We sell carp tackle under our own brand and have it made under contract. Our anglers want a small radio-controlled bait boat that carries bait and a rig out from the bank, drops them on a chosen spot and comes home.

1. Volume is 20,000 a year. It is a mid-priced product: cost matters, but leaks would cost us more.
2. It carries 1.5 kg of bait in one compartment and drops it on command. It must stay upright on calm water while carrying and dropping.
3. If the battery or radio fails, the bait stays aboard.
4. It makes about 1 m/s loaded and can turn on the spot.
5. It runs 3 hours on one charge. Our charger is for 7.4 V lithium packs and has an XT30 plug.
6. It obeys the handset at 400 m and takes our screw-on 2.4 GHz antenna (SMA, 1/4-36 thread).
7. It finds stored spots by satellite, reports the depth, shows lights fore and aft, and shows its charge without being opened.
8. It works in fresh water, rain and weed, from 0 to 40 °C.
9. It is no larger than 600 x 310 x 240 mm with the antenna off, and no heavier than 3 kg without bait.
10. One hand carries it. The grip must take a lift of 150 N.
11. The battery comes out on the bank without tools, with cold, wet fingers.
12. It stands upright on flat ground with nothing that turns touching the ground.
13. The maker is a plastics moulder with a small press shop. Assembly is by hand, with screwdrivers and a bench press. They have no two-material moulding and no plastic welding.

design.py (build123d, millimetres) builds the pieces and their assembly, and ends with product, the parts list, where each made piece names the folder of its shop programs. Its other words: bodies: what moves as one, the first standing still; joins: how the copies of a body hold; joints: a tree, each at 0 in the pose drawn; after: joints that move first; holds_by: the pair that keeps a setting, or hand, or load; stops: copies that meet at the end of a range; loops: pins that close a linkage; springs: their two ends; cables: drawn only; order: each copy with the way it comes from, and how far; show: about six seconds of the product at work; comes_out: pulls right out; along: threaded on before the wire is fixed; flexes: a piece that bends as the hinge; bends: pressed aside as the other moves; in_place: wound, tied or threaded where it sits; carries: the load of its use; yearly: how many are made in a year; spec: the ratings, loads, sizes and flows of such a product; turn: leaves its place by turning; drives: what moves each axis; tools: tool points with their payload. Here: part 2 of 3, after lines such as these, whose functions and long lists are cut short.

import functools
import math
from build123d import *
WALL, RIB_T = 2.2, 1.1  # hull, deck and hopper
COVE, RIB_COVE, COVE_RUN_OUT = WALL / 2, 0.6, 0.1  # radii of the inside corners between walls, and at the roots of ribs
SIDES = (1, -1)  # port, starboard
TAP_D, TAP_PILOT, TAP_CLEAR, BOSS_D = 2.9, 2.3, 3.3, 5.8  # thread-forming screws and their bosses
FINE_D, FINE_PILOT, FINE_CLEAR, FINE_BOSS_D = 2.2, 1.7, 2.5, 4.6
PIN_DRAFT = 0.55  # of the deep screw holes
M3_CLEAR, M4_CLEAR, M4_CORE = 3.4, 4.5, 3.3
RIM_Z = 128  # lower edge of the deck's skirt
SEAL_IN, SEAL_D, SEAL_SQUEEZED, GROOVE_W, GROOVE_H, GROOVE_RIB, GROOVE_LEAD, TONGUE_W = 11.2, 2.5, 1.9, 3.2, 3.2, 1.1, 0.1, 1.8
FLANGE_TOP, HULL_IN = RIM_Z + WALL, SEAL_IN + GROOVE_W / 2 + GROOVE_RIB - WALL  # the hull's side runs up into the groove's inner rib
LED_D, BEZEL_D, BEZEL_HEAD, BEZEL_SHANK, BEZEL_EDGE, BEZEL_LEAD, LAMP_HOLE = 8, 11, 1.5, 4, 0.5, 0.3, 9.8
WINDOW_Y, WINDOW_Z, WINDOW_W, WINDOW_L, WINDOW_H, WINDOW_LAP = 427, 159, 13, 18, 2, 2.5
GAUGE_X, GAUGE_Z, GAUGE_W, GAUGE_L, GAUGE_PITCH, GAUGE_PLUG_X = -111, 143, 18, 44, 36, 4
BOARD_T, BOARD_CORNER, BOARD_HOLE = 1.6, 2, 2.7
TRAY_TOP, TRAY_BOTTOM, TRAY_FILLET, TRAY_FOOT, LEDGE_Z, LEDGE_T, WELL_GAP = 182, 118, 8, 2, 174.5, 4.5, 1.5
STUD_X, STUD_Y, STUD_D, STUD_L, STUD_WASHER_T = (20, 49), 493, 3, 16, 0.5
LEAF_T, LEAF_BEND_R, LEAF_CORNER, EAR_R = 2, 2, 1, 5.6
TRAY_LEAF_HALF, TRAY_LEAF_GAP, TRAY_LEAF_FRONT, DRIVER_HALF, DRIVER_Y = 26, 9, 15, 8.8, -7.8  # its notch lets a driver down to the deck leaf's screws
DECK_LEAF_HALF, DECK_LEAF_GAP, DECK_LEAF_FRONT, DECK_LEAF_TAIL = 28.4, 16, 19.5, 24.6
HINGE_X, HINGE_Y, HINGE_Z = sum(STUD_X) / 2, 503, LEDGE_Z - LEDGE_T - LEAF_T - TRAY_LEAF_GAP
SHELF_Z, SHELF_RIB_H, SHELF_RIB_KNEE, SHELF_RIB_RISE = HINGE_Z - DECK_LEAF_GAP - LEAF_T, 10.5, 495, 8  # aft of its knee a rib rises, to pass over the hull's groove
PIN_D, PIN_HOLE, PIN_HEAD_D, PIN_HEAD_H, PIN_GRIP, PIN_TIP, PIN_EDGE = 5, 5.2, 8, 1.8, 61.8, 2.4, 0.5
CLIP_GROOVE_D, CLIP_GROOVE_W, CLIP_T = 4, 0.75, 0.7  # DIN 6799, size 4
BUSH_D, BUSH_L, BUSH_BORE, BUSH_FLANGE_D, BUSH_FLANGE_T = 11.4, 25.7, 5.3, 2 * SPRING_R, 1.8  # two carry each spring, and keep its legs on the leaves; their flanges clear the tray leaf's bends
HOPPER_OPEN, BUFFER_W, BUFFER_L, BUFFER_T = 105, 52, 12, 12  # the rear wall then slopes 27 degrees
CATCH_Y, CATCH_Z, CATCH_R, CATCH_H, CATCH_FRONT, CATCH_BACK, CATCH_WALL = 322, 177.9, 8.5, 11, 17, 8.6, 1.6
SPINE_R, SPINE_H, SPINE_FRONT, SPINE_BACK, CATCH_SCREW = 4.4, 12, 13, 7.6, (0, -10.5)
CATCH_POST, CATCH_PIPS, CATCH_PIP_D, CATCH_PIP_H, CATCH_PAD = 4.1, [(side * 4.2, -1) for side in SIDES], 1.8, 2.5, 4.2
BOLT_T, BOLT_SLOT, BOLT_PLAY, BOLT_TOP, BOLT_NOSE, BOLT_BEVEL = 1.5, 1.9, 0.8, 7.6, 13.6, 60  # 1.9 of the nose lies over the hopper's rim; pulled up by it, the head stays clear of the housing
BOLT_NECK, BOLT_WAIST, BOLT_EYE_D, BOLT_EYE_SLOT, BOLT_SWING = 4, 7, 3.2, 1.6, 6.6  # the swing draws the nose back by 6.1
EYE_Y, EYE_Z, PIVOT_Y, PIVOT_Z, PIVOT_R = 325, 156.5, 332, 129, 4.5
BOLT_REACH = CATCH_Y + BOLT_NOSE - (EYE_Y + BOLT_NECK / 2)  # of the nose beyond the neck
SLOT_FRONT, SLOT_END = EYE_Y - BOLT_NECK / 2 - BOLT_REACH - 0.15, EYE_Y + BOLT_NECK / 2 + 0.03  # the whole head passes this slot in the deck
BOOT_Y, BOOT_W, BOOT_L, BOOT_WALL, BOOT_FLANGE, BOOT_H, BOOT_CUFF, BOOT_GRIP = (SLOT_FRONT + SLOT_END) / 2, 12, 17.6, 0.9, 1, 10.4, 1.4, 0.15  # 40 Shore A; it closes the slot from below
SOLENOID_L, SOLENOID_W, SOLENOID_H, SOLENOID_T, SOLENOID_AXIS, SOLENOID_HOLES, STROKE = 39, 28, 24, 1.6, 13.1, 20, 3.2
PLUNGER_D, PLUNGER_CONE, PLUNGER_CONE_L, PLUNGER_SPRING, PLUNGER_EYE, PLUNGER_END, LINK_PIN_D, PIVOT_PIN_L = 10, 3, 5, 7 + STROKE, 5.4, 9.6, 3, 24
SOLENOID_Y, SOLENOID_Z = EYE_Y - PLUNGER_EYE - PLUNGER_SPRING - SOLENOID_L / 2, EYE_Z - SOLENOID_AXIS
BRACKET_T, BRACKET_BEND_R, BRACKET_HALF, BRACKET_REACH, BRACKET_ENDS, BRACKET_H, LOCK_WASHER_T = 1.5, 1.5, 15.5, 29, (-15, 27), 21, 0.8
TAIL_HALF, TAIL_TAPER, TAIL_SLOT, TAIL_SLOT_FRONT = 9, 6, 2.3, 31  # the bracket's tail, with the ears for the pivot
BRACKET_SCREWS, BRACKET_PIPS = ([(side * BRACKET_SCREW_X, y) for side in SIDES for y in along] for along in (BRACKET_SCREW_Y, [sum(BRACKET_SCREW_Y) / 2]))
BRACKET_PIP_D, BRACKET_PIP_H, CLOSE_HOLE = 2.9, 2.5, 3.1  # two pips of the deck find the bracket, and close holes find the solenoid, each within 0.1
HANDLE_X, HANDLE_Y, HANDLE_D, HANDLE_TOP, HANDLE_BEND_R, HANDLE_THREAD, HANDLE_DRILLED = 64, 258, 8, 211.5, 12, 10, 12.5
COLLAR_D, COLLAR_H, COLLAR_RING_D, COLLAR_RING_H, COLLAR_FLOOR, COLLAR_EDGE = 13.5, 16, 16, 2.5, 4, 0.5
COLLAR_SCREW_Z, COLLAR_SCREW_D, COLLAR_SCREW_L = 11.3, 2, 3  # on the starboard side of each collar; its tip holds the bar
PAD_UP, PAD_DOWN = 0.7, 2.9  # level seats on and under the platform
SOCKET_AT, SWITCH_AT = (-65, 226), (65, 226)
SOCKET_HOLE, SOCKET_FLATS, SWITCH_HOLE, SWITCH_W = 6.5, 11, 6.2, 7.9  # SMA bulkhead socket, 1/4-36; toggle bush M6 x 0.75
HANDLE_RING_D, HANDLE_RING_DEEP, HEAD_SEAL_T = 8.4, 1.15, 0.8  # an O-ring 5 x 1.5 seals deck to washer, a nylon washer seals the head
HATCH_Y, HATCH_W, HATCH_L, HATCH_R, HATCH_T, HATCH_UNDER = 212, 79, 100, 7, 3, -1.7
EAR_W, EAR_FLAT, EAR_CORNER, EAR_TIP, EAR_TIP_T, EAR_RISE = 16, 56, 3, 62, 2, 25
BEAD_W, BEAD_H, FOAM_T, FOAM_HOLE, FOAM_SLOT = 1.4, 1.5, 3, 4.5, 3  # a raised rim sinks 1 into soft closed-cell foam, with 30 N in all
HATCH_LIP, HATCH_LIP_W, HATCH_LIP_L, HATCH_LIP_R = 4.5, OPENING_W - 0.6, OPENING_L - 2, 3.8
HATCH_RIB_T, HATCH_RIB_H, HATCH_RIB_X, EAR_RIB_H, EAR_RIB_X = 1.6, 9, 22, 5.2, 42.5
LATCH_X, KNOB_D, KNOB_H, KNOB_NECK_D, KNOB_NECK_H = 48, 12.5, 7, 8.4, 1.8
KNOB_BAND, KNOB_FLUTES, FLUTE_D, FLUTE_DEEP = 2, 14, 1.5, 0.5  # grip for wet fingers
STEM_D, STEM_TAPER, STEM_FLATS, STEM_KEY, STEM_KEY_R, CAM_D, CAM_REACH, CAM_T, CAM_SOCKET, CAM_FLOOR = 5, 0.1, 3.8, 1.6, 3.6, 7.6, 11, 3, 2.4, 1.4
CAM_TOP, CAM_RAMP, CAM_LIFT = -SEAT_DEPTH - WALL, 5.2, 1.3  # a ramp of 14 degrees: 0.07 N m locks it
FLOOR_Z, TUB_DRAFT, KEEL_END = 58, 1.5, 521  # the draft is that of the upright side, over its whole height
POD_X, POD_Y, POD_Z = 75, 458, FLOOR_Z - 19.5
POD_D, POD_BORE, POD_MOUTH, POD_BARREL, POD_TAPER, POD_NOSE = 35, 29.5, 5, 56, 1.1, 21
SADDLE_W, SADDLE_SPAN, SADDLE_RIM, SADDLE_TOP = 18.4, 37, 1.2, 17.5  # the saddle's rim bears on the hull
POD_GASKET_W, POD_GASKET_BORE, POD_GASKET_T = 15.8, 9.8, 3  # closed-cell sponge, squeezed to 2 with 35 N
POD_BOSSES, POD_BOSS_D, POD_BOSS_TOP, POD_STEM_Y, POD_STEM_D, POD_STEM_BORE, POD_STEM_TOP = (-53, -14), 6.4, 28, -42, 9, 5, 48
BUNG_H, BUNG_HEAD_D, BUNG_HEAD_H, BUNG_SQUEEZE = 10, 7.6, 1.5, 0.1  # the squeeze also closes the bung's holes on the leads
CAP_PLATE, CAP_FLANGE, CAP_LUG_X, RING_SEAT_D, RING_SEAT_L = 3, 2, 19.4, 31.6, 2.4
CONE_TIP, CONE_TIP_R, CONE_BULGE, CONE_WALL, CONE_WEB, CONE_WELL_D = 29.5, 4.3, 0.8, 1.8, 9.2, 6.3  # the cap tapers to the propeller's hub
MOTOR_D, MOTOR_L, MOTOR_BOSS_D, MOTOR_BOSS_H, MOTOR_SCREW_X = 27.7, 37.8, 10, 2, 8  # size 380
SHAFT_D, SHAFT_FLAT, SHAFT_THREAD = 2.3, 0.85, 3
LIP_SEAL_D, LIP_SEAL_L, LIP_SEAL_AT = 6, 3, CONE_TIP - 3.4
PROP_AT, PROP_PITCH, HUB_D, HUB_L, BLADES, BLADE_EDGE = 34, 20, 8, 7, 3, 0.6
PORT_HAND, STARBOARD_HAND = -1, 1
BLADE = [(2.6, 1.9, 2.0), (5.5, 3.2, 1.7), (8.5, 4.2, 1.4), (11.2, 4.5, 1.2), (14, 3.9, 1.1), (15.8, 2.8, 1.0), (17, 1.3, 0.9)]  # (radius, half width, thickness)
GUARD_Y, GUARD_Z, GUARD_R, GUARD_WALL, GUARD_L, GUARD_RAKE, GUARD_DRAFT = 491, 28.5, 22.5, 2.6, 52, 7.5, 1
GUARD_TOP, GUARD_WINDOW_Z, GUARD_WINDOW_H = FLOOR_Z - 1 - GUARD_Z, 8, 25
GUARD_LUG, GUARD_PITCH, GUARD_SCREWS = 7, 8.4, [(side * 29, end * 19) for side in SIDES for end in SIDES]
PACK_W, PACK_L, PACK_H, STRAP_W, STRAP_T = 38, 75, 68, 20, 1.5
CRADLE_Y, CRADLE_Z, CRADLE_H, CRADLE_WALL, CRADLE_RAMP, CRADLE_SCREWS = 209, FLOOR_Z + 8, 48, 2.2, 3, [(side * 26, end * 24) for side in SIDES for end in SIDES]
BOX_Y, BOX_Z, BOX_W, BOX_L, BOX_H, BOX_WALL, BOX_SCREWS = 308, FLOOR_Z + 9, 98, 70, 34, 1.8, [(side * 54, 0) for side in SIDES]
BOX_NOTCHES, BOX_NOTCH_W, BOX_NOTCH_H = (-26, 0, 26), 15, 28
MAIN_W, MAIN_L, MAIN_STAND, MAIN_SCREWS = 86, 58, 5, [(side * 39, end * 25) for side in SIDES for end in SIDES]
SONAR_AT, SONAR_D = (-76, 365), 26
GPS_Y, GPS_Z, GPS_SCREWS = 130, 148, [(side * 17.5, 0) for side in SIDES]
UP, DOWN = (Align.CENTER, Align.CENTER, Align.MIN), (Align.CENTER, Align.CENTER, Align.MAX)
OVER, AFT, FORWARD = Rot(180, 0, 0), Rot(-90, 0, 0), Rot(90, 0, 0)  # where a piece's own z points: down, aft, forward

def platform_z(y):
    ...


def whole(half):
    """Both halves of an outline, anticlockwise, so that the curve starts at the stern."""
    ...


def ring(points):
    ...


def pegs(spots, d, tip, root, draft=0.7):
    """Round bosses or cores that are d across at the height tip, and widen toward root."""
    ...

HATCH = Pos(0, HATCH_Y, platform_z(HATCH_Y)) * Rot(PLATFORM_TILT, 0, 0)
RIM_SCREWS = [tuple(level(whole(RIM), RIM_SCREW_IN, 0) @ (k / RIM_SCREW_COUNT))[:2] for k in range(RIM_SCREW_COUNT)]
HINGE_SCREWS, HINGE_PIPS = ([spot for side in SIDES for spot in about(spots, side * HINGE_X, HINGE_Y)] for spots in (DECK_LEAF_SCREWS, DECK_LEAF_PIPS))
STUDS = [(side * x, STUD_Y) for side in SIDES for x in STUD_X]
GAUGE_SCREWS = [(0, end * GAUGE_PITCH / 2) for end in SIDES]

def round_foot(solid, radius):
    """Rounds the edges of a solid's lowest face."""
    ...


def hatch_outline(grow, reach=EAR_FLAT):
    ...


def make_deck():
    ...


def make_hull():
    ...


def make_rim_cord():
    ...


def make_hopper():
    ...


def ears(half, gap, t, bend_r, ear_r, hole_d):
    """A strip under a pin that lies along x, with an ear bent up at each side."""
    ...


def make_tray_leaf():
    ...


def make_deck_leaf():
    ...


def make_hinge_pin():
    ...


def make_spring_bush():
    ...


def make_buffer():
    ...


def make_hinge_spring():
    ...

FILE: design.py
# Catch

def teardrop(radius, high, ahead, astern, w=0):
    """A long half ellipsoid ahead of a short one."""
    levels = []
    for k in range(7):
        turn = math.radians(8 + 12.5 * k)
        wide, z = math.cos(turn) / math.cos(math.radians(8)), (high - w) * (math.sin(turn) - 0.139) / 0.853
        r, front, back = ((size - w) * wide for size in (radius, ahead, astern))
        half = [(0, -1.05 * front), (0.6 * r, -0.8 * front), (1.08 * r, -0.1 * front), (0.85 * r, 0.85 * back), (0, 1.07 * back)]
        levels.append(ring([(x, y + 2.5 * (1 - wide), z - 0.2 * w * (k == 0)) for x, y in whole(half)]))
    return Solid.make_loft(levels)


def catch_form(w):
    return teardrop(CATCH_R, CATCH_H, CATCH_FRONT, CATCH_BACK, w)


def catch_dome():
    return catch_form(0).fuse(teardrop(SPINE_R, SPINE_H, SPINE_FRONT, SPINE_BACK))


def catch_cores():
    """The slot for the bolt's head, and the room for the deck's post."""
    with BuildPart() as slot:
        with BuildSketch():
            with Locations((0, 3)):
                Rectangle(BOLT_SLOT + 0.4, 19)
        extrude(amount=BOLT_TOP + BOLT_PLAY, taper=0.7)
    return [slot.part, *pegs([CATCH_SCREW], FINE_BOSS_D + 0.2, CATCH_POST, -1)]


def catch_counterbore():
    return pegs([CATCH_SCREW], FINE_BOSS_D, CATCH_POST + CATCH_WALL, SPINE_H, 1)[0]


def make_catch_housing():
    with BuildPart() as room:
        add(catch_form(CATCH_WALL))
        with BuildSketch(Plane.XY):
            with Locations((0, 4)):
                Rectangle(BOLT_SLOT + 2.6, 15)
        extrude(amount=CATCH_H, taper=-1, mode=Mode.SUBTRACT)
        add(pegs(CATCH_PIPS, FINE_BOSS_D, 0, CATCH_H), mode=Mode.SUBTRACT)
        with BuildSketch(Plane.XY):
            with Locations(*[(side * (CATCH_R - 2), CATCH_PIPS[0][1]) for side in SIDES]):
                Rectangle(4, 3.4)
        extrude(amount=CATCH_H, taper=-1, mode=Mode.SUBTRACT)
        add(pegs([CATCH_SCREW], FINE_BOSS_D + 2.4, CATCH_POST, CATCH_H), mode=Mode.SUBTRACT)
    with BuildPart() as housing:
        add(catch_dome())
        add([room.part, *catch_cores(), catch_counterbore()], mode=Mode.SUBTRACT)
        add(pegs([CATCH_SCREW], FINE_CLEAR, CATCH_H, 0, 0), mode=Mode.SUBTRACT)
        add(pegs(CATCH_PIPS, CATCH_PIP_D, 6.6, -1, 0), mode=Mode.SUBTRACT)
    return housing.part


BOLT_EYE = [(EYE_Y - PIVOT_Y, EYE_Z - PIVOT_Z + share * BOLT_EYE_SLOT) for share in (-0.25, 0.75)]  # the link pin rises in it as the bolt swings


def bolt_outline():
    """(y, z, corner radius) about the pivot: foot, waist with the eye, neck, and the bevelled nose."""
    r, y, z, neck, waist, lip = PIVOT_R, EYE_Y - PIVOT_Y, EYE_Z - PIVOT_Z, BOLT_NECK / 2, BOLT_WAIST / 2, 0.5
    nose, hook, top = y + neck + BOLT_REACH, TRAY_TOP - PIVOT_Z, CATCH_Z + BOLT_TOP - PIVOT_Z
    bevel = (top - hook - lip) / math.tan(math.radians(BOLT_BEVEL))
    return [(-r, -r, r - 0.1), (r, -r, r - 0.1), (r, 2, 6), (y + waist, z - 4, 6), (y + waist, z + 4, 1), (y + neck, z + 6, 1), (y + neck, hook, 1), (nose, hook, 0), (nose, hook + lip, 0),
            (nose - bevel, top, 1), (y - neck, top, 4), (y - neck, z + 6, 1), (y - waist, z + 4, 1), (y - waist, z - 4, 6), (-r, 2, 6)]


def make_catch_bolt():
    with BuildPart() as bolt:
        with BuildSketch() as flat:
            Polygon(*[corner[:2] for corner in bolt_outline()], align=None)
            for y, z, radius in bolt_outline():
                if radius:
                    fillet(flat.vertices().sort_by_distance((y, z, 0))[0], radius)
            Circle(BOLT_EYE_D / 2, mode=Mode.SUBTRACT)
            with Locations((Vector(BOLT_EYE[0]) + Vector(BOLT_EYE[1])) / 2):
                SlotCenterToCenter(BOLT_EYE_SLOT, BOLT_EYE_D, rotation=90, mode=Mode.SUBTRACT)
        extrude(amount=BOLT_T)
    return bolt.part


def boot_form(w):
    """A funnel from the flange down to the cuff on the bolt's neck."""
    slant = 0.4 * w  # keeps the wall's thickness on the slanted front
    with BuildPart() as form:
        with BuildSketch():
            with Locations((0, slant / 2 - 0.2)):
                RectangleRounded(BOOT_W - 3 - 2 * w, SLOT_END - SLOT_FRONT + 2.8 - 2 * w - slant, 3 - w)
        with BuildSketch(Plane.XY.offset(BOOT_CUFF - BOOT_H)):
            with Locations((0, EYE_Y - BOOT_Y + slant / 2)):
                RectangleRounded(BOLT_T + 2.4 - 2 * w, BOLT_NECK + 2.8 - 2 * w - slant, 1.3 - w)
        loft()
    return form.part


def make_catch_boot():
    with BuildPart() as boot:
        with BuildSketch():
            RectangleRounded(BOOT_W, BOOT_L, 4)
        extrude(amount=-BOOT_FLANGE)
        add(boot_form(0))
        add(boot_form(BOOT_WALL), mode=Mode.SUBTRACT)
        with BuildSketch(Plane.XY.offset(-BOOT_H)):
            with Locations((0, EYE_Y - BOOT_Y)):
                RectangleRounded(BOLT_T + 2.4, BOLT_NECK + 2.8, 1.3)
                Rectangle(BOLT_T - 2 * BOOT_GRIP, BOLT_NECK - 2 * BOOT_GRIP, mode=Mode.SUBTRACT)
        extrude(amount=BOOT_CUFF)
    return boot.part


SOLENOID_SCREWS = [(0, end * SOLENOID_HOLES / 2) for end in SIDES]
TAIL_PIVOT, TAIL_DROP = PIVOT_Y - SOLENOID_Y, SOLENOID_Z - BRACKET_T - PIVOT_Z
TAIL_EDGE = [(BRACKET_HALF - BRACKET_BEND_R, BRACKET_ENDS[1]), (TAIL_HALF - BRACKET_BEND_R, BRACKET_ENDS[1] + TAIL_TAPER), (TAIL_HALF - BRACKET_BEND_R, TAIL_PIVOT - PIVOT_R)]


def make_solenoid_bracket():
    """A hat section: the solenoid stands in its trough, and its brims hang on the deck. Its slotted tail carries the bolt."""
    t, half, (front, back) = BRACKET_T, BRACKET_HALF, BRACKET_ENDS
    brim, wall = BRACKET_H - t / 2, half + t / 2
    with BuildPart() as bracket:
        with BuildSketch(Plane.XZ.offset(-front)):
            with BuildLine():
                FilletPolyline((-BRACKET_REACH, brim), (-wall, brim), (-wall, t / 2), (wall, t / 2), (wall, brim), (BRACKET_REACH, brim), radius=BRACKET_BEND_R + t / 2)
            trace(line_width=t)
        extrude(amount=back - front, dir=(0, 1, 0))
        with BuildSketch():
            Polygon(*TAIL_EDGE, *[(-x, y) for x, y in reversed(TAIL_EDGE)], align=None)
        extrude(amount=t)
        with Locations(Pos(0, TAIL_PIVOT, -TAIL_DROP) * OVER):
            add(ears(TAIL_HALF, TAIL_DROP, t, BRACKET_BEND_R, PIVOT_R, LINK_PIN_D))
        with BuildSketch():
            with Locations((0, TAIL_SLOT_FRONT + TAIL_PIVOT / 2)):
                SlotOverall(TAIL_PIVOT, TAIL_SLOT, rotation=90)
        extrude(amount=t, mode=Mode.SUBTRACT)
        with Locations(*BRACKET_SCREWS):
            Cylinder(M3_CLEAR / 2, BRACKET_H, align=UP, mode=Mode.SUBTRACT)
        with Locations(*BRACKET_PIPS, *SOLENOID_SCREWS):
            Cylinder(CLOSE_HOLE / 2, BRACKET_H, align=UP, mode=Mode.SUBTRACT)
    return bracket.part


# Handle, lamps and window

HANDLE_FOOT = platform_z(HANDLE_Y) + PAD_UP + COLLAR_FLOOR


def make_handle():
    high = HANDLE_TOP - HANDLE_FOOT
    with BuildPart() as handle:
        with BuildLine(Plane.XZ):
            FilletPolyline((-HANDLE_X, 0), (-HANDLE_X, high), (HANDLE_X, high), (HANDLE_X, 0), radius=HANDLE_BEND_R)
        with BuildSketch():
            with Locations((-HANDLE_X, 0)):
                Circle(HANDLE_D / 2)
        sweep()
        chamfer(handle.edges().group_by(Axis.Z)[0], 0.5)
        with Locations((-HANDLE_X, 0), (HANDLE_X, 0)):
            Cylinder(2, HANDLE_THREAD, align=UP, mode=Mode.SUBTRACT)  # M4
            Cylinder(M4_CORE / 2, HANDLE_DRILLED, align=UP, mode=Mode.SUBTRACT)
    return handle.part


COLLAR_BORE, ON_COLLAR = HANDLE_D + 0.2, Pos(-HANDLE_D / 2 - COLLAR_SCREW_L, 0, COLLAR_SCREW_Z) * Rot(0, -90, 0)


def make_collar():
    with BuildPart() as collar:
        Cylinder(COLLAR_D / 2, COLLAR_H, align=UP)
        with Locations((0, 0, COLLAR_H)):
            Cylinder(COLLAR_RING_D / 2, COLLAR_RING_H, align=DOWN)
            CounterBoreHole(M4_CLEAR / 2, COLLAR_BORE / 2, COLLAR_H - COLLAR_FLOOR)
        chamfer(collar.edges().group_by(Axis.Z)[-1], COLLAR_EDGE)
        with Locations(ON_COLLAR):
            Cylinder(COLLAR_SCREW_D / 2, COLLAR_D / 2, align=DOWN, mode=Mode.SUBTRACT)  # M2
    return collar.part


BEZEL_BORE, BEZEL_SHANK_D = LED_D + 0.1, LAMP_HOLE - 0.1


def make_bezel():
    with BuildPart() as bezel:
        Cylinder(BEZEL_D / 2, BEZEL_HEAD, align=UP)
        chamfer(bezel.edges().group_by(Axis.Z)[-1], BEZEL_EDGE)
        Cylinder(BEZEL_SHANK_D / 2, BEZEL_SHANK, align=DOWN)
        chamfer(bezel.edges().group_by(Axis.Z)[0], BEZEL_LEAD)
        Hole(BEZEL_BORE / 2)
    return bezel.part


def make_window():
    with BuildPart() as window:
        with BuildSketch():
            RectangleRounded(WINDOW_W, WINDOW_L, 1.2)
        extrude(amount=WINDOW_H, taper=5)
        fillet(window.edges().group_by(Axis.Z)[-1], 0.5)
        with BuildSketch():
            RectangleRounded(WINDOW_W - 2 * WINDOW_LAP, WINDOW_L - 2 * WINDOW_LAP, 1.2)
        extrude(amount=-1, taper=5)
        with BuildSketch(Plane.XY.offset(-1)):
            RectangleRounded(WINDOW_W - 2 * WINDOW_LAP - 2.6, WINDOW_L - 2 * WINDOW_LAP - 2.6, 0.6)
        extrude(amount=WINDOW_H - 0.8, taper=5, mode=Mode.SUBTRACT)
    return window.part


# Hatch and latches. Locked, the cams point along the boat; a quarter turn brings them into the keyways.

LATCHES = [Pos(LATCH_X, 0, 0), Pos(-LATCH_X, 0, 0) * Rot(0, 0, 180)]
HATCH_TOP = HATCH_UNDER + HATCH_T


def ear_tip(under, high):
    """The upturned end of the port ear, between two heights."""
    rise = math.tan(math.radians(EAR_RISE))
    with BuildPart() as tip:
        with BuildSketch(Plane.XZ):
            Polygon((EAR_FLAT - 4, under), (EAR_FLAT - 1, under), (EAR_TIP + 2, under + (EAR_TIP + 3 - EAR_FLAT) * rise), (EAR_TIP + 2, high + (EAR_TIP + 3 - EAR_FLAT) * rise), (EAR_FLAT - 1, high), (EAR_FLAT - 4, high), align=None)
        extrude(amount=EAR_W, both=True)
    return tip.part


def make_hatch():
    with BuildPart() as hatch:
        with BuildSketch(Plane.XY.offset(HATCH_UNDER - 1)):
            SlotOverall(2 * EAR_TIP, EAR_W)
        extrude(amount=10)
        tip = ear_tip(HATCH_TOP - EAR_TIP_T, HATCH_TOP)
        add(Compound([tip, tip.mirror(Plane.YZ)]), mode=Mode.INTERSECT)
        with BuildSketch(Plane.XY.offset(HATCH_UNDER)):
            add(hatch_outline(0))
        extrude(amount=HATCH_T)
        with BuildSketch(Plane.XY.offset(HATCH_UNDER)):  # lip that finds the opening
            RectangleRounded(HATCH_LIP_W, HATCH_LIP_L, HATCH_LIP_R)
        extrude(amount=-HATCH_LIP, taper=0.7)
        with BuildSketch(Plane.XY.offset(HATCH_UNDER)):
            RectangleRounded(HATCH_LIP_W - 2 * HATCH_RIB_T, HATCH_LIP_L - 2 * HATCH_RIB_T, HATCH_LIP_R - HATCH_RIB_T)
        extrude(amount=-HATCH_LIP, taper=-0.7, mode=Mode.SUBTRACT)
        with BuildSketch(Plane.XY.offset(HATCH_UNDER)):  # ribs that carry the latches' pull to the ends
            with Locations(*[(side * HATCH_RIB_X, 0) for side in SIDES]):
                Rectangle(HATCH_RIB_T, HATCH_LIP_L - 2)
        extrude(amount=-HATCH_RIB_H, taper=0.7)
        for reach, high in ((LATCH_X - CAM_REACH - 1, HATCH_RIB_H), (EAR_RIB_X, EAR_RIB_H)):  # rib from ear to ear, lower where the open cams lie
            with BuildSketch(Plane.XY.offset(HATCH_UNDER)):
                Rectangle(2 * reach, HATCH_RIB_T)
            extrude(amount=-high, taper=0.7)
        with BuildSketch(Plane.XY.offset(HATCH_UNDER)):  # the stem's key meets the ends of this quadrant
            with Locations(*LATCHES):
                Circle(STEM_KEY_R + 0.2)
                Polygon((STEM_KEY / 2 + 0.02, -STEM_KEY / 2 - 0.02), (STEM_KEY / 2 + 0.02, 5), (5, 5), (5, -5), (-5, -5), (-5, -STEM_KEY / 2 - 0.02), align=None, mode=Mode.SUBTRACT)
                Circle(STEM_D / 2 + 0.15)
        extrude(amount=HATCH_T, mode=Mode.SUBTRACT)
    return hatch.part


def make_hatch_gasket():
    with BuildPart() as gasket:
        with BuildSketch():
            add(hatch_outline(0))
            RectangleRounded(HATCH_LIP_W, HATCH_LIP_L, HATCH_LIP_R, mode=Mode.SUBTRACT)
            RectangleRounded(2 * EAR_RIB_X + 0.4, FOAM_SLOT, 0.5, mode=Mode.SUBTRACT)
            with Locations(*LATCHES):
                Circle(FOAM_HOLE / 2, mode=Mode.SUBTRACT)  # tight on the stem
        extrude(amount=FOAM_T)
    return gasket.part


STEM_END, KNOB_BRIM = CAM_TOP - CAM_SOCKET, HATCH_TOP + KNOB_NECK_H + 0.4 + KNOB_BAND


def stem_section(grow):
    with BuildSketch() as section:
        Circle(STEM_D / 2 + grow)
        Rectangle(STEM_FLATS + 2 * grow, 2 * STEM_D, mode=Mode.INTERSECT)
    return section.sketch


def make_knob():
    seat, brim = HATCH_TOP + 0.05, KNOB_BRIM
    with BuildPart() as knob:
        with BuildSketch(Plane.XZ):
            with BuildLine():
                Polyline((0, HATCH_TOP + KNOB_H), (0, CAM_TOP), (STEM_D / 2 - STEM_TAPER, CAM_TOP), (STEM_D / 2, seat), (KNOB_NECK_D / 2 - 0.2, seat), (KNOB_NECK_D / 2, HATCH_TOP + KNOB_NECK_H), (KNOB_D / 2 - 0.05, brim - KNOB_BAND), (KNOB_D / 2, brim))
                TangentArc((0, HATCH_TOP + KNOB_H), (KNOB_D / 2, brim), tangent=(1, 0))
            make_face()
        revolve(axis=Axis.Z)
        with BuildSketch(Plane.XY.offset(seat)):
            with PolarLocations((KNOB_D + FLUTE_D) / 2 - FLUTE_DEEP, KNOB_FLUTES, 180 / KNOB_FLUTES):
                Circle(FLUTE_D / 2)
        extrude(amount=KNOB_H, mode=Mode.SUBTRACT)
        with Locations((0, STEM_KEY_R / 2, seat)):
            Box(STEM_KEY, STEM_KEY_R, HATCH_T, align=DOWN)
        with BuildSketch(Plane.XY.offset(CAM_TOP)):
            add(stem_section(-STEM_TAPER))
        extrude(amount=-CAM_SOCKET)
        add(pegs([(0, 0)], FINE_PILOT - 0.15, HATCH_TOP + KNOB_H - 2.4, STEM_END, PIN_DRAFT), mode=Mode.SUBTRACT)
    return knob.part


def cam_ramp():
    """What is cut from the cam's leading edge, so that it draws the hatch down."""
    with BuildPart() as ramp:
        with BuildSketch(Plane.XZ):
            Polygon((CAM_D / 2 - CAM_RAMP, CAM_TOP), (CAM_D / 2, CAM_TOP - CAM_LIFT), (CAM_D / 2, CAM_TOP), align=None)
        extrude(amount=-CAM_REACH - 1)
    return ramp.part


def make_cam():
    with BuildPart() as cam:
        with BuildSketch(Plane.XY.offset(CAM_TOP)):
            with Locations((0, CAM_REACH / 2 - 1.5)):
                SlotOverall(CAM_REACH + 3, CAM_D - 0.6, rotation=90)
        extrude(amount=-CAM_T)
        add(cam_ramp(), mode=Mode.SUBTRACT)
        add(pegs([(0, 0)], CAM_D - 0.14, STEM_END - CAM_FLOOR, CAM_TOP, 1))
        with BuildSketch(Plane.XY.offset(CAM_TOP)):
            add(stem_section(0.06 - STEM_TAPER))
        extrude(amount=-CAM_SOCKET, mode=Mode.SUBTRACT)
        add(pegs([(0, 0)], FINE_CLEAR, CAM_TOP, STEM_END - CAM_FLOOR, 0), mode=Mode.SUBTRACT)
    return cam.part


# Drives

CAP_LUGS = [(side * CAP_LUG_X, 0) for side in SIDES]


def bullet(r, nose, mouth):
    with BuildPart() as body:
        with BuildSketch():
            with BuildLine():
                Polyline((0, -POD_BARREL - nose), (0, mouth), (r, mouth), (r - POD_TAPER, -POD_BARREL))
                Bezier((r - POD_TAPER, -POD_BARREL), (r - 1.2 * POD_TAPER, -POD_BARREL - 0.55 * nose), (0.45 * r, -POD_BARREL - nose), (0, -POD_BARREL - nose))
            make_face()
        revolve(axis=Axis.Y)
    return body.part.moved(Rot(0, 60, 0))


def saddle_outline(wide):
    with BuildSketch() as outline:
        with Locations((0, sum(POD_BOSSES) / 2)):
            SlotCenterToCenter(SADDLE_SPAN, wide, rotation=90)
    return outline.sketch


def pod_bore():
    return bullet(POD_BORE / 2, POD_NOSE - 2.4, POD_MOUTH + 1)


def stem_bore(grow=0):
    return pegs([(0, POD_STEM_Y)], POD_STEM_BORE - 0.4 + 2 * grow, 12, POD_STEM_TOP + 1, 0.6)[0]


def make_pod():
    bosses = [(0, y) for y in POD_BOSSES]
    with BuildPart() as pod:
        add(bullet(POD_D / 2, POD_NOSE, POD_MOUTH))
        with BuildSketch(Plane.XY.offset(SADDLE_TOP - 6)):
            add(saddle_outline(SADDLE_W + 0.6))
        extrude(amount=FLOOR_Z - POD_Z - SADDLE_TOP + 6, taper=2)
        with BuildSketch(Plane.XY.offset(SADDLE_TOP)):  # bed of the gasket
            add(saddle_outline(SADDLE_W - 2 * SADDLE_RIM))
        extrude(amount=POD_GASKET_T, taper=-1, mode=Mode.SUBTRACT)
        add(pegs(bosses, POD_BOSS_D, POD_BOSS_TOP, SADDLE_TOP - 1, 1))
        add(pegs([(0, POD_STEM_Y)], POD_STEM_D - 0.6, POD_STEM_TOP, SADDLE_TOP - 1))
        with Locations(*[Pos(x, POD_MOUTH, z) * FORWARD for x, z in CAP_LUGS]):
            Cone(FINE_BOSS_D / 2 + 0.2, FINE_BOSS_D / 2, 10, align=UP)
        add(pod_bore(), mode=Mode.SUBTRACT)
        with Locations(Pos(0, POD_MOUTH, 0) * FORWARD):
            Cylinder(RING_SEAT_D / 2, RING_SEAT_L, align=UP, mode=Mode.SUBTRACT)
            Cone(RING_SEAT_D / 2 + 0.3, RING_SEAT_D / 2, 0.5, align=UP, mode=Mode.SUBTRACT)
            with Locations(*CAP_LUGS):
                Cone(FINE_PILOT / 2 + 0.04, FINE_PILOT / 2 - 0.04, 8.4, align=UP, mode=Mode.SUBTRACT)
        add(pegs(bosses, TAP_PILOT - 0.1, SADDLE_TOP - 1, POD_BOSS_TOP + 1, PIN_DRAFT), mode=Mode.SUBTRACT)
        add(stem_bore(), mode=Mode.SUBTRACT)
    return pod.part


CAP_R, CAP_TOP, MOTOR_SCREWS = POD_BORE / 2 - 0.15, POD_MOUTH + CAP_FLANGE, [(side * MOTOR_SCREW_X, 0) for side in SIDES]


def tail_cone(w):
    """The cone behind the cap's flange, or the surface that lies w under it."""
    foot, tip = Vector(POD_D / 2 - 0.3, CAP_TOP), Vector(CONE_TIP_R, CONE_TIP)
    out = Vector(tip.Y - foot.Y, foot.X - tip.X).normalized()
    arc = [p - out * w for p in (foot, (foot + tip) / 2 + out * CONE_BULGE, tip)]
    with BuildPart() as cone:
        with BuildSketch(Plane.XZ):
            with BuildLine():
                ThreePointArc(*arc)
                Polyline(arc[2], (0, arc[2].Y), (0, arc[0].Y), arc[0])
            make_face()
        revolve(axis=Axis.Z)
    return cone.part


def cone_wells():
    """The ways down to the motor's screws."""
    with BuildPart() as wells:
        with BuildSketch(Plane.XY.offset(CAP_PLATE)):
            with Locations(*[(x + math.copysign(0.7, x), 0) for x, _ in MOTOR_SCREWS]):
                SlotCenterToCenter(1.4, CONE_WELL_D)
        extrude(amount=CONE_TIP, taper=-PIN_DRAFT)
    return wells.part


def shaft_bore():
    return pegs([(0, 0)], SHAFT_D + 0.7, LIP_SEAL_AT, 0, PIN_DRAFT)[0]  # packed with grease


def make_pod_cap():
    with BuildPart() as pockets:
        add(tail_cone(CONE_WALL))
        Cylinder(POD_BORE / 2, CAP_TOP, align=UP)
        Cone(CAP_R - CONE_WALL + 0.2, CAP_R - CONE_WALL - 0.3, CONE_TIP, align=UP, mode=Mode.INTERSECT)
        with BuildSketch():  # web that carries the motor and the shaft's bore
            Rectangle(POD_D, CONE_WEB)
        extrude(amount=CONE_TIP, taper=-PIN_DRAFT, mode=Mode.SUBTRACT)
    with BuildPart() as cap:
        with BuildSketch(Plane.XZ):
            Polygon((0, 0), (CAP_R - 0.5, 0), (CAP_R - 0.06, 0.7), (CAP_R, POD_MOUTH), (POD_D / 2, POD_MOUTH), (POD_D / 2 - 0.05, CAP_TOP), (0, CAP_TOP), align=None)
        revolve(axis=Axis.Z)
        add(tail_cone(0))
        with BuildSketch(Plane.XY.offset(POD_MOUTH)):
            SlotCenterToCenter(2 * CAP_LUG_X, FINE_BOSS_D + 0.8)
        extrude(amount=CAP_FLANGE)
        add([pockets.part, cone_wells(), shaft_bore()], mode=Mode.SUBTRACT)
        add(pegs([(0, 0)], MOTOR_BOSS_D + 0.1, MOTOR_BOSS_H + 0.2, 0, 1), mode=Mode.SUBTRACT)
        add(pegs([(0, 0)], LIP_SEAL_D, LIP_SEAL_AT, CONE_TIP, 0.5), mode=Mode.SUBTRACT)
        add(pegs([(0, 0)], LIP_SEAL_D, CONE_TIP - 0.4, CONE_TIP, 35), mode=Mode.SUBTRACT)
        add(pegs(CAP_LUGS, FINE_CLEAR, CAP_TOP, POD_MOUTH, 0), mode=Mode.SUBTRACT)
        add(pegs(MOTOR_SCREWS, 2.7, CAP_PLATE, 0, 0), mode=Mode.SUBTRACT)
    return cap.part


def make_pod_gasket():
    with BuildPart() as gasket:
        with BuildSketch():
            add(saddle_outline(POD_GASKET_W))
            add(saddle_outline(POD_GASKET_BORE), mode=Mode.SUBTRACT)
        extrude(amount=POD_GASKET_T)
    return gasket.part

def blade_rise(r, hand):
    return hand * PROP_PITCH / (2 * math.pi * max(r, 4))


def shaft_section(grow):
    with BuildSketch() as section:
        Circle(SHAFT_D / 2 + grow)
        with Locations((SHAFT_FLAT + grow, 0)):
            Rectangle(SHAFT_D, SHAFT_D, align=(Align.MIN, Align.CENTER), mode=Mode.SUBTRACT)
    return section.sketch


def propeller(hand):
    sections = []
    for r, half, thick in BLADE:
        rise = blade_rise(r, hand)
        at = lambda u, up: Vector(r, u, u * rise + up * math.hypot(1, rise) / 2)
        faces = [Edge.make_three_point_arc(at(-half, up * BLADE_EDGE), at(0, up * thick), at(half, up * BLADE_EDGE)) for up in SIDES]
        sections.append(Wire(faces + [Edge.make_line(at(end * half, BLADE_EDGE), at(end * half, -BLADE_EDGE)) for end in SIDES]))
    blade = Solid.make_loft(sections)
    with BuildPart() as screw:
        add([pegs([(0, 0)], HUB_D - 0.2, end * HUB_L / 2, 0, 1.6)[0] for end in SIDES])
        with PolarLocations(0, BLADES):
            add(blade)
        with BuildSketch():
            add(shaft_section(0.06))
        extrude(amount=HUB_L, both=True, mode=Mode.SUBTRACT)
    return screw.part


def make_port_propeller():
    return propeller(PORT_HAND)


def make_starboard_propeller():
    return propeller(STARBOARD_HAND)


def guard_section(r, top):
    lean = math.radians(GUARD_DRAFT)
    side, low = r * math.cos(lean), -r * math.sin(lean)
    wide = side + (top - low) * math.tan(lean)
    with BuildSketch(Plane.XZ) as section:
        with BuildLine():
            ThreePointArc((-side, low), (0, -r), (side, low))
            Polyline((side, low), (wide, top), (-wide, top), (-side, low))
        make_face()
    return section.sketch


def guard_windows(side):
    with BuildPart() as windows:
        with BuildSketch(Plane.YZ.offset(side * (GUARD_R - 3))):
            with Locations((-10, GUARD_WINDOW_Z), (10, GUARD_WINDOW_Z)):
                RectangleRounded(16, GUARD_WINDOW_H, 3)
        extrude(amount=side * 60, taper=-1)
    return windows.part


def guard_side():
    """The guard from the side, with its raked ends."""
    rake = (GUARD_TOP + GUARD_Z) * math.tan(math.radians(GUARD_RAKE))
    with BuildSketch(Plane.YZ) as side:
        Polygon((-GUARD_L / 2, GUARD_TOP), (rake - GUARD_L / 2, -GUARD_Z), (GUARD_L / 2 - rake, -GUARD_Z), (GUARD_L / 2, GUARD_TOP), align=None)
    return side.sketch


def make_guard():
    with BuildPart() as guard:
        extrude(guard_section(GUARD_R + GUARD_WALL, GUARD_TOP), GUARD_L, both=True)
        extrude(guard_side(), GUARD_L, both=True, mode=Mode.INTERSECT)
        with BuildSketch(Plane.XY.offset(GUARD_TOP)):
            with Locations(*[(0, y) for _, y in GUARD_SCREWS[:2]]):
                SlotCenterToCenter(2 * GUARD_SCREWS[0][0], GUARD_LUG)
            with Locations(*GUARD_SCREWS):
                Circle(TAP_CLEAR / 2, mode=Mode.SUBTRACT)
        extrude(amount=-WALL)
        with BuildSketch(Plane.XY.offset(-GUARD_Z)):  # skids that the boat stands on
            with GridLocations(GUARD_PITCH, 0, 2, 1):
                SlotOverall(34, 1.8, rotation=90)
        extrude(amount=GUARD_Z - GUARD_R, taper=-4)
        extrude(guard_section(GUARD_R, GUARD_TOP + 1), GUARD_L, both=True, mode=Mode.SUBTRACT)
        with BuildSketch(Plane.XY.offset(-GUARD_Z)):
            with GridLocations(GUARD_PITCH, 17, 5, 2):
                SlotOverall(11.5, 5, rotation=90)
        extrude(amount=GUARD_Z - 11, taper=0.7, mode=Mode.SUBTRACT)
        add([guard_windows(side) for side in SIDES], mode=Mode.SUBTRACT)
    return guard.part


# Battery cradle, splash box and boards

def cradle_outline(grow):
    """The room for the pack, with a channel at each side that holds the strap's ends upright."""
    side, channel, half = PACK_W / 2 + 0.3 + grow, PACK_W / 2 + STRAP_T + 0.6 + grow, STRAP_W / 2 + 1 + 0.3 * grow
    with BuildSketch() as outline:
        RectangleRounded(2 * side, PACK_L + 0.6 + 2 * grow, 8 + grow)
        ramps = [(side, -half - CRADLE_RAMP), (channel, -half), (channel, half), (side, half + CRADLE_RAMP)]
        Polygon(*ramps, *[(-x, -y) for x, y in ramps], align=None)
        fillet(outline.vertices().filter_by_position(Axis.Y, -half - CRADLE_RAMP - 1, half + CRADLE_RAMP + 1), 3)
    return outline.sketch


def make_cradle():
    with BuildPart() as cradle:
        extrude(cradle_outline(CRADLE_WALL), CRADLE_H, taper=PIN_DRAFT)
        with BuildSketch():
            with Locations(*[(0, y) for _, y in CRADLE_SCREWS[:2]]):
                SlotCenterToCenter(2 * CRADLE_SCREWS[0][0], 8)
            with Locations(*CRADLE_SCREWS):
                Circle(TAP_CLEAR / 2, mode=Mode.SUBTRACT)
        extrude(amount=CRADLE_WALL)
        fillet(cradle.edges(Select.NEW).filter_by(Axis.Y).group_by(Axis.Z)[-1], COVE)
        with BuildSketch(Plane.XY.offset(CRADLE_WALL)):
            add(cradle_outline(0))
        room = extrude(amount=CRADLE_H, taper=-PIN_DRAFT, mode=Mode.PRIVATE)
        add(round_foot(room.solid(), COVE), mode=Mode.SUBTRACT)
        with BuildSketch():  # the strap is threaded through the floor
            with Locations(*[(side * (PACK_W / 2 + 0.9), 0) for side in SIDES]):
                Rectangle(STRAP_T + 0.4, STRAP_W + 1)
        extrude(amount=CRADLE_WALL + COVE, mode=Mode.SUBTRACT)
    return cradle.part


def box_flange():
    with BuildSketch() as flange:
        RectangleRounded(BOX_W, BOX_L, 6)
        SlotCenterToCenter(2 * BOX_SCREWS[0][0], 9)
        with Locations(*BOX_SCREWS):
            Circle(TAP_CLEAR / 2, mode=Mode.SUBTRACT)
    return flange.sketch


def make_box_base():
    rim_in = 2 * BOX_WALL + 0.8
    with BuildPart() as base:
        extrude(box_flange(), BOX_WALL)
        with BuildSketch(Plane.XY.offset(BOX_WALL)):  # rim that finds the cover
            RectangleRounded(BOX_W - rim_in, BOX_L - rim_in, 3.9)
            RectangleRounded(BOX_W - rim_in - 2.4, BOX_L - rim_in - 2.4, 2.7, mode=Mode.SUBTRACT)
        extrude(amount=2.5)
        add(pegs(MAIN_SCREWS, FINE_BOSS_D, BOX_WALL + MAIN_STAND, BOX_WALL))
        add(pegs(MAIN_SCREWS, FINE_PILOT, BOX_WALL - 0.6, BOX_WALL + MAIN_STAND, 0), mode=Mode.SUBTRACT)
    return base.part


def box_room(w):
    with BuildPart() as room:
        with BuildSketch():
            RectangleRounded(BOX_W - 2 * w, BOX_L - 2 * w, 6 - w)
        extrude(amount=BOX_H - w, taper=1.5)
        fillet(room.edges().group_by(Axis.Z)[-1], 3 - w)
    return room.part


def box_notches():
    with BuildPart() as notches:
        with BuildSketch():
            with Locations(*[(x, 0) for x in BOX_NOTCHES]):
                Rectangle(BOX_NOTCH_W, BOX_L + 8)
        extrude(amount=BOX_NOTCH_H, taper=3)
    return notches.part


def make_box_cover():
    with BuildPart() as cover:
        add(box_room(0))
        with BuildSketch():
            add(box_flange())
            Rectangle(BOX_W - 2, BOX_L, mode=Mode.SUBTRACT)
            Rectangle(2 * BOX_W, 9, mode=Mode.INTERSECT)
        extrude(amount=BOX_WALL)
        add([box_room(BOX_WALL), box_notches()], mode=Mode.SUBTRACT)
    return cover.part


def bare_board(wide, long, holes):
    with BuildPart() as board:
        with BuildSketch():
            RectangleRounded(wide, long, BOARD_CORNER)
            with Locations(*holes):
                Circle(BOARD_HOLE / 2, mode=Mode.SUBTRACT)
        extrude(amount=BOARD_T)
    return board.part


def make_main_board():
    return bare_board(MAIN_W, MAIN_L, MAIN_SCREWS)


def make_gauge_board():
    return bare_board(GAUGE_W, GAUGE_L, GAUGE_SCREWS)


# Bought parts

def pan_screw(d, long, head_d, head_h, point=0):
    with BuildPart() as screw:
        Cylinder(head_d / 2, head_h, align=UP)
        fillet(screw.edges().group_by(Axis.Z)[-1], 0.5 * head_h)
        Cylinder(d / 2, long - point, align=DOWN)
        if point:
            with Locations((0, 0, point - long)):
                Cone(0.1 * d, d / 2, point, align=DOWN)
        with BuildSketch(Plane.XY.offset(head_h)):
            Rectangle(d, 0.22 * d)
            Rectangle(0.22 * d, d)
        extrude(amount=-0.55 * head_h, mode=Mode.SUBTRACT)
    return screw.part


def make_tapping_screw(d, long):
    return pan_screw(d, long, 1.9 * d, 0.83 * d, 0.8 * d)


def make_nut(d, flats, high):
    with BuildPart() as nut:
        with BuildSketch():
            RegularPolygon(flats / 2, 6, major_radius=False)
            Circle(d / 2, mode=Mode.SUBTRACT)
        extrude(amount=high)
    return nut.part


def make_lock_nut(d, flats, high, overall):
    with BuildPart() as nut:
        add(make_nut(d, flats, high))
        with Locations((0, 0, high)):
            Cone(flats / 2 - 0.1, flats / 2 - 0.4, overall - high, align=UP)
        Hole(d / 2)
    return nut.part


def make_washer(bore, outside, thick):
    with BuildPart() as washer:
        Cylinder(outside / 2, thick, align=UP)
        Hole(bore / 2)
    return washer.part


def make_e_clip():
    with BuildPart() as clip:
        with BuildSketch():
            Circle(4.5)
            Circle(CLIP_GROOVE_D / 2, mode=Mode.SUBTRACT)
            Rectangle(6, 3.4, align=(Align.MIN, Align.CENTER), mode=Mode.SUBTRACT)
        extrude(amount=CLIP_T)
    return clip.part


def make_stud():
    with BuildPart() as stud:
        Cylinder(STUD_D / 2, STUD_L, align=UP)
        chamfer(stud.edges().group_by(Axis.Z)[-1], 0.35)
    return stud.part


def make_spring_pin(long):
    with BuildPart() as pin:
        Cylinder(LINK_PIN_D / 2, long)
        chamfer(pin.edges().filter_by(GeomType.CIRCLE), 0.3)
        Hole(LINK_PIN_D / 2 - 0.6)
        Box(LINK_PIN_D, 0.3, long, align=(Align.MIN, Align.CENTER, Align.CENTER), mode=Mode.SUBTRACT)
    return pin.part


MOTOR_LEAD_D = 1.5


def make_stem_bung():
    with BuildPart() as bung:
        add(stem_bore(BUNG_SQUEEZE))
        with Locations((0, POD_STEM_Y, POD_STEM_TOP)):
            Cylinder(POD_STEM_D / 2, BUNG_H, align=DOWN, mode=Mode.INTERSECT)
            Cylinder(BUNG_HEAD_D / 2, BUNG_HEAD_H, align=UP)
        add(pegs([(side, POD_STEM_Y) for side in SIDES], MOTOR_LEAD_D, POD_STEM_TOP + BUNG_HEAD_H, 0, 0), mode=Mode.SUBTRACT)  # the two leads
    return bung.part


def make_o_ring(bore, cord):
    with BuildPart() as o_ring:
        Torus((bore + cord) / 2, cord / 2)
    return o_ring.part


def make_lip_seal():
    with BuildPart() as seal:
        with BuildSketch(Plane.XZ):
            r, lip = LIP_SEAL_D / 2 + 0.1, SHAFT_D / 2 - 0.1
            Polygon((1.5, 0), (r, 0), (r, LIP_SEAL_L), (r - 0.7, LIP_SEAL_L), (r - 0.8, 1), (1.7, 2.6), (lip, 2.4), (lip, 1.9), align=None)
        revolve(axis=Axis.Z)
    return seal.part


MOTOR_TAB_X, MOTOR_TAB_L, MOTOR_CAP_L = 9, 5, 5.5


def make_motor():
    with BuildPart() as motor:
        Cylinder(MOTOR_D / 2, MOTOR_L - MOTOR_CAP_L, align=DOWN)
        fillet(motor.edges().group_by(Axis.Z)[-1], 0.9)
        Cylinder(MOTOR_D / 2 - 0.5, MOTOR_L, align=DOWN)
        Cylinder(MOTOR_BOSS_D / 2, MOTOR_BOSS_H, align=UP)
        Cylinder(MOTOR_BOSS_D / 2, MOTOR_L + 2.5, align=DOWN)  # rear bearing
        with Locations(*[(side * MOTOR_TAB_X, 0, -MOTOR_L) for side in SIDES]):
            Box(0.4, 2.8, MOTOR_TAB_L, align=DOWN)
        with Locations((0, 0, MOTOR_BOSS_H)):
            Cylinder(SHAFT_D / 2 + 0.02, MOTOR_L + MOTOR_BOSS_H + 1, align=DOWN, mode=Mode.SUBTRACT)
        with Locations(*[(side * MOTOR_SCREW_X, 0, 0) for side in SIDES]):
            Cylinder(1.25, 3, align=DOWN, mode=Mode.SUBTRACT)  # M2.5
        with Locations(*[(0, side * MOTOR_D / 2, -8) for side in SIDES]):
            Box(9.7, 4, 8, mode=Mode.SUBTRACT)  # cooling windows
    return motor.part


HUB_BACK = PROP_AT + HUB_L / 2


def make_motor_shaft():
    with BuildPart() as shaft:
        with Locations((0, 0, HUB_BACK)):
            Cylinder(SHAFT_D / 2, HUB_BACK + MOTOR_L + 0.9, align=DOWN)
            Cylinder(1, SHAFT_THREAD, align=UP)  # M2
        with Locations((SHAFT_FLAT, 0, HUB_BACK - HUB_L)):
            Box(SHAFT_D, SHAFT_D, HUB_L + SHAFT_THREAD, align=(Align.MIN, Align.CENTER, Align.MIN), mode=Mode.SUBTRACT)
    return shaft.part


ON_PLUNGER = Pos(0, 0, SOLENOID_AXIS) * AFT
PLUNGER_CLIP, COIL_R, PUSH_PIN_D, PUSH_PIN_L = SOLENOID_L / 2 + PLUNGER_SPRING, 10.5, 3, 22.7


def make_solenoid_frame():
    with BuildPart() as frame:
        Box(SOLENOID_W, SOLENOID_L, SOLENOID_H, align=UP)
        with Locations((0, 0, SOLENOID_T)):
            Box(SOLENOID_W, SOLENOID_L - 2 * SOLENOID_T, SOLENOID_H, align=UP, mode=Mode.SUBTRACT)
        add(pegs(SOLENOID_SCREWS, 3, SOLENOID_T, 0, 0), mode=Mode.SUBTRACT)  # M3
        with Locations(ON_PLUNGER):
            Cylinder(PLUNGER_D / 2 + 0.1, SOLENOID_L, align=UP, mode=Mode.SUBTRACT)
        with Locations(Pos(0, -SOLENOID_L / 2, 0) * ON_PLUNGER):
            Cylinder(PLUNGER_D / 2, 0.3 * SOLENOID_L, align=UP)  # fixed core
            with Locations((0, 0, 0.3 * SOLENOID_L)):
                Cone(PLUNGER_D / 2 - PLUNGER_CONE - 0.2, PLUNGER_D / 2 - 0.2, PLUNGER_CONE_L, align=DOWN, mode=Mode.SUBTRACT)
            Cylinder(PUSH_PIN_D / 2 + 0.1, SOLENOID_L, mode=Mode.SUBTRACT)
    return frame.part


def make_solenoid_coil():
    with BuildPart() as coil:
        with Locations(ON_PLUNGER):
            Cylinder(COIL_R, SOLENOID_L - 2 * SOLENOID_T)
            Cylinder(PLUNGER_D / 2 + 0.1, SOLENOID_L, mode=Mode.SUBTRACT)
    return coil.part


def make_plunger():
    inner, end = STROKE - 0.2 * SOLENOID_L, PLUNGER_CLIP + PLUNGER_END
    with BuildPart() as plunger:
        with Locations(Pos(0, inner, 0) * ON_PLUNGER):
            Cylinder(PLUNGER_D / 2, end - inner, align=UP)
            Cone(PLUNGER_D / 2 - PLUNGER_CONE - 0.2, PLUNGER_D / 2 - 0.2, PLUNGER_CONE_L, align=DOWN)  # conical pole, which pulls harder across a wide gap
            Cylinder(PUSH_PIN_D / 2, PUSH_PIN_L, align=DOWN)
        with Locations(Pos(0, PLUNGER_CLIP, 0) * ON_PLUNGER):
            Cylinder(PLUNGER_D / 2 + 1.6, 0.6, align=UP)  # seat of the spring
        with Locations((0, end, SOLENOID_AXIS)):
            Box(3, 2 * (PLUNGER_END - 1), PLUNGER_D, mode=Mode.SUBTRACT)  # fork
        with Locations((0, PLUNGER_CLIP + PLUNGER_EYE, SOLENOID_AXIS)):
            Cylinder(LINK_PIN_D / 2, PLUNGER_D, rotation=(0, 90, 0), mode=Mode.SUBTRACT)
    return plunger.part


def make_plunger_spring():
    wire = 0.6
    with BuildPart() as spring:
        with BuildLine():
            coil = Helix((PLUNGER_SPRING - wire) / 5, PLUNGER_SPRING - wire, PLUNGER_D / 2 + wire, center=(0, 0, wire / 2))
        with BuildSketch(Plane(coil @ 0, z_dir=coil % 0)):
            Circle(wire / 2)
        sweep(is_frenet=True)
    return spring.part


LED_PINS = [(side * 1.27, 0, -BEZEL_SHANK - 5) for side in SIDES]


def make_led():
    with BuildPart() as led:
        with BuildSketch(Plane.XZ):
            with BuildLine():
                r, foot, dome = LED_D / 2, -BEZEL_SHANK, BEZEL_HEAD + 1.5
                Polyline((0, dome + r), (0, foot - 1.5), (r + 0.5, foot - 1.5), (r + 0.5, foot), (r, foot), (r, dome))
                RadiusArc((r, dome), (0, dome + r), -r)
            make_face()
        revolve(axis=Axis.Z)
        with Locations(*LED_PINS):
            Box(0.5, 0.5, 4, align=UP)
    return led.part


SOCKET_LONG, SOCKET_TAIL, SOCKET_GROOVE = 11.4, 10, 0.75


def make_antenna_socket():
    with BuildPart() as socket:
        with BuildSketch():
            RegularPolygon(SOCKET_FLATS / 2, 6, major_radius=False, rotation=30)
        extrude(amount=-2)
        with BuildSketch():  # for the O-ring
            Circle(4.7)
            Circle(3.3, mode=Mode.SUBTRACT)
        extrude(amount=-SOCKET_GROOVE, mode=Mode.SUBTRACT)
        Cylinder(6.35 / 2, SOCKET_LONG, align=UP)  # SMA, 1/4-36
        chamfer(socket.edges().group_by(Axis.Z)[-1], 0.4)
        Cylinder(1.7, SOCKET_TAIL, align=DOWN)
        with Locations((0, 0, SOCKET_LONG)):
            CounterBoreHole(0.45, 2.3, 2, 5)
    return socket.part


SWITCH_BUSH, SWITCH_PIVOT, SWITCH_LEAN, SWITCH_CASE, SWITCH_TAGS = 9, 6.9, 12.5, 9.7, [(0, y, -13.9) for y in (0, 4.7)]
ON_LEVER = Pos(0, 0, SWITCH_PIVOT) * Rot(-SWITCH_LEAN, 0, 0)


def make_switch():
    with BuildPart() as switch:
        Box(SWITCH_W, 13.2, SWITCH_CASE, align=DOWN)
        Cylinder(3, SWITCH_BUSH, align=UP)  # M6 x 0.75
        with Locations((0, 0, SWITCH_PIVOT - 2.2)):
            Cylinder(2.2, SWITCH_BUSH, align=UP, mode=Mode.SUBTRACT)
        with Locations(*SWITCH_TAGS):
            Box(2, 0.8, 5, align=UP)
    return switch.part


def make_switch_lever():
    with BuildPart() as lever:
        with Locations(ON_LEVER):
            Sphere(2.16)
            Cone(1, 1.5, 12.6, align=UP)
    return lever.part


def make_switch_boot():
    seat = PAD_UP + PAD_DOWN
    with BuildPart() as boot:
        with BuildSketch(Plane.XY.offset(seat)):
            RegularPolygon(5.2, 6, major_radius=False)
        extrude(amount=4.5)
        with Locations((0, 0, seat)):
            Torus(4.2, 0.7)  # sealing bead, pressed into the deck
        with Locations((0, 0, seat + 4.5)):
            Cone(5, 3.9, 4, align=UP)
        with Locations(ON_LEVER):
            Cone(3.2, 2.3, 17.5, align=UP)
        fillet(boot.edges().filter_by(GeomType.CIRCLE).sort_by(Axis.Z)[-1], 1.8)
        Cylinder(3, SWITCH_BUSH + 0.5, align=UP, mode=Mode.SUBTRACT)
        with Locations(ON_LEVER):
            Cylinder(1.55, 14, align=UP, mode=Mode.SUBTRACT)
    return boot.part


PACK_SOCKET_Y, PLUG_H, LOOP_W, LOOP_H = 24, 14, 24, 26


def make_pack():
    with BuildPart() as pack:
        with BuildSketch():
            RectangleRounded(PACK_W, PACK_L, 9.3)
        extrude(amount=PACK_H)
        fillet(pack.edges().filter_by(Plane.XY), 1.5)
        with BuildSketch(Plane.XY.offset(PACK_H)):  # keyed XT30 socket
            with Locations((0, PACK_SOCKET_Y)):
                RectangleRounded(10.2, 5.2, 1)
                add(plug_key(), mode=Mode.SUBTRACT)
        extrude(amount=6)
        with BuildSketch(Plane.XZ.offset(PACK_SOCKET_Y)):  # loop of tape, by which one finger lifts the pack through the hatch
            with Locations((0, PACK_H)):
                SlotOverall(2 * LOOP_H, LOOP_W, rotation=90)
                SlotOverall(2 * LOOP_H - 1.6, LOOP_W - 1.6, rotation=90, mode=Mode.SUBTRACT)
        extrude(amount=5, both=True)
    return pack.part


def plug_key():
    with BuildSketch() as key:
        Polygon((-4.4, -1.9), (3.2, -1.9), (4.4, -0.7), (4.4, 0.7), (3.2, 1.9), (-4.4, 1.9), align=None)
    return key.sketch


def make_pack_plug():
    with BuildPart() as plug:
        with BuildSketch():
            offset(plug_key(), 0.02, kind=Kind.INTERSECTION)
        extrude(amount=6)
        with BuildSketch(Plane.XY.offset(6)):
            RectangleRounded(10.2, 5.2, 1)
        extrude(amount=PLUG_H - 6)
    return plug.part


def make_strap():
    with BuildPart() as strap:
        with BuildSketch(Plane.XZ):
            inside = Rectangle(PACK_W, CRADLE_WALL + PACK_H, align=(Align.CENTER, Align.MIN))
            offset(amount=STRAP_T)
            add(inside, mode=Mode.SUBTRACT)
        extrude(amount=STRAP_W / 2, both=True)
    return strap.part


SONAR_H = 14


def make_sonar():
    with BuildPart() as sonar:
        Cylinder(SONAR_D / 2, SONAR_H, align=UP)
        fillet(sonar.edges().group_by(Axis.Z)[-1], 2)
        Cylinder(2.5, SONAR_H + 4, align=UP)
    return sonar.part


def make_gps():
    with BuildPart() as gps:
        add(bare_board(42, 28, GPS_SCREWS))
        with Locations((0, 0, BOARD_T)):
            Box(25, 25, 4, align=UP)  # ceramic patch
        Box(16, 13, 2.5, align=DOWN)
        with Locations((0, 11, 0)):
            Box(10, 4.5, 3, align=DOWN)  # socket
    return gps.part


# Places

PODS = [Pos(side * POD_X, POD_Y, POD_Z) for side in SIDES]
MOTORS = [pod * AFT for pod in PODS]
HINGES = [Pos(side * HINGE_X, HINGE_Y, HINGE_Z) for side in SIDES]
HINGE_PINS = [hinge * Pos(side * (DECK_LEAF_HALF + LEAF_T), 0, 0) * Rot(0, side * 90, 0) for hinge, side in zip(HINGES, SIDES)]
SOLENOID = Pos(0, SOLENOID_Y, SOLENOID_Z)
SOCKET, SWITCH = (Pos(x, y, platform_z(y) - PAD_DOWN) for x, y in (SOCKET_AT, SWITCH_AT))
KNOBS = [HATCH * latch for latch in LATCHES]
COLLAR_Z, WASHER_Z = platform_z(HANDLE_Y) + PAD_UP, platform_z(HANDLE_Y) - PAD_DOWN - 1
PACK_Z, MAIN_Z = CRADLE_Z + CRADLE_WALL, BOX_Z + BOX_WALL + MAIN_STAND


def at(spots, z, turn=Location()):
    return [Pos(x, y, z) * turn for x, y in spots]


if __name__ == "__main__":
    screw, cradle_screw, pod_screw = (make_tapping_screw(TAP_D, long) for long in (9.5, 8, 13))
    fine_screw, rim_screw, catch_screw, board_screw = (make_tapping_screw(FINE_D, long) for long in (9.5, 8, 8, 6.5))
    collar_screw, solenoid_screw, motor_screw, handle_screw = pan_screw(COLLAR_SCREW_D, COLLAR_SCREW_L, 4, 1.6), pan_screw(3, 4, 5.6, 2.4), pan_screw(2.5, 6, 5, 2.1), pan_screw(4, 16, 8, 3.1)
    stud_nut, propeller_nut, handle_washer, motor_washer = make_lock_nut(3, 5.5, 2.4, 4), make_lock_nut(2, 4, 1.6, 2.2), make_washer(4.3, 12, 1), make_washer(2.7, 6, 0.5)
    tray_leaf, deck_leaf, hinge_pin, hinge_spring, e_clip = make_tray_leaf(), make_deck_leaf(), make_hinge_pin(), make_hinge_spring(), make_e_clip()
    spring_bush, buffer, lock_washer, handle_ring = make_spring_bush(), make_buffer(), make_washer(3.1, 6.2, LOCK_WASHER_T), make_o_ring(5, 1.5)
    stud, stud_washer, stem_bung, head_seal = make_stud(), make_washer(3.2, 7, STUD_WASHER_T), make_stem_bung(), make_washer(4.3, 9, HEAD_SEAL_T)
    pod, pod_cap, pod_gasket, guard = make_pod(), make_pod_cap(), make_pod_gasket(), make_guard()
    motor, motor_shaft, lip_seal, o_ring = make_motor(), make_motor_shaft(), make_lip_seal(), make_o_ring(29, 1.5)
    collar, bezel, led, knob, cam = make_collar(), make_bezel(), make_led(), make_knob(), make_cam()
    assembly = Compound(children=[
        Location() * make_hull(),  # Hull-1
        Location() * make_deck(),  # Deck-1
        Pos(0, 0, FLANGE_TOP + SEAL_D / 2) * make_rim_cord(),  # Rim cord-1
        *[place * rim_screw for place in at(RIM_SCREWS, RIM_Z, OVER)],  # Rim screw
        Location() * make_hopper(),  # Hopper-1
        *[place * Rot(0, 180, 0) * tray_leaf for place in HINGES],  # Tray leaf
        *[place * deck_leaf for place in HINGES],  # Deck leaf
        *[place * hinge_spring for place in HINGES],  # Hinge spring
        *[place * Pos(side * (BUSH_L + 0.1), 0, 0) * Rot(0, -side * 90, 0) * spring_bush for place in HINGES for side in SIDES],  # Spring bush
        *[place * Pos(0, DECK_LEAF_TAIL - BUFFER_L / 2, -DECK_LEAF_GAP) * buffer for place in HINGES],  # Hopper buffer
        *[place * hinge_pin for place in HINGE_PINS],  # Hinge pin
        *[place * Pos(0, 0, -PIN_GRIP - CLIP_T) * Rot(0, 0, -90) * e_clip for place in HINGE_PINS],  # Hinge clip
        *[place * stud for place in at(STUDS, HINGE_Z + TRAY_LEAF_GAP)],  # Hopper stud
        *[place * stud_washer for place in at(STUDS, LEDGE_Z)],  # Hopper washer
        *[place * stud_nut for place in at(STUDS, LEDGE_Z + STUD_WASHER_T)],  # Hopper nut
        *[place * screw for place in at(HINGE_SCREWS, SHELF_Z + LEAF_T)],  # Hinge screw
        Pos(0, CATCH_Y, CATCH_Z) * make_catch_housing(),  # Catch housing-1
        Pos(0, CATCH_Y, CATCH_Z) * Pos(*CATCH_SCREW, CATCH_POST + CATCH_WALL) * catch_screw,  # Catch screw-1
        Pos(-BOLT_T / 2, PIVOT_Y, PIVOT_Z) * Plane.YZ.location * make_catch_bolt(),  # Catch bolt-1
        Pos(0, BOOT_Y, CATCH_Z - CATCH_PAD) * make_catch_boot(),  # Catch boot-1
        Pos(0, EYE_Y, EYE_Z) * Rot(0, 90, 0) * make_spring_pin(PLUNGER_D),  # Link pin-1
        Pos(0, PIVOT_Y, PIVOT_Z) * Rot(0, -90, 0) * make_spring_pin(PIVOT_PIN_L),  # Pivot pin-1
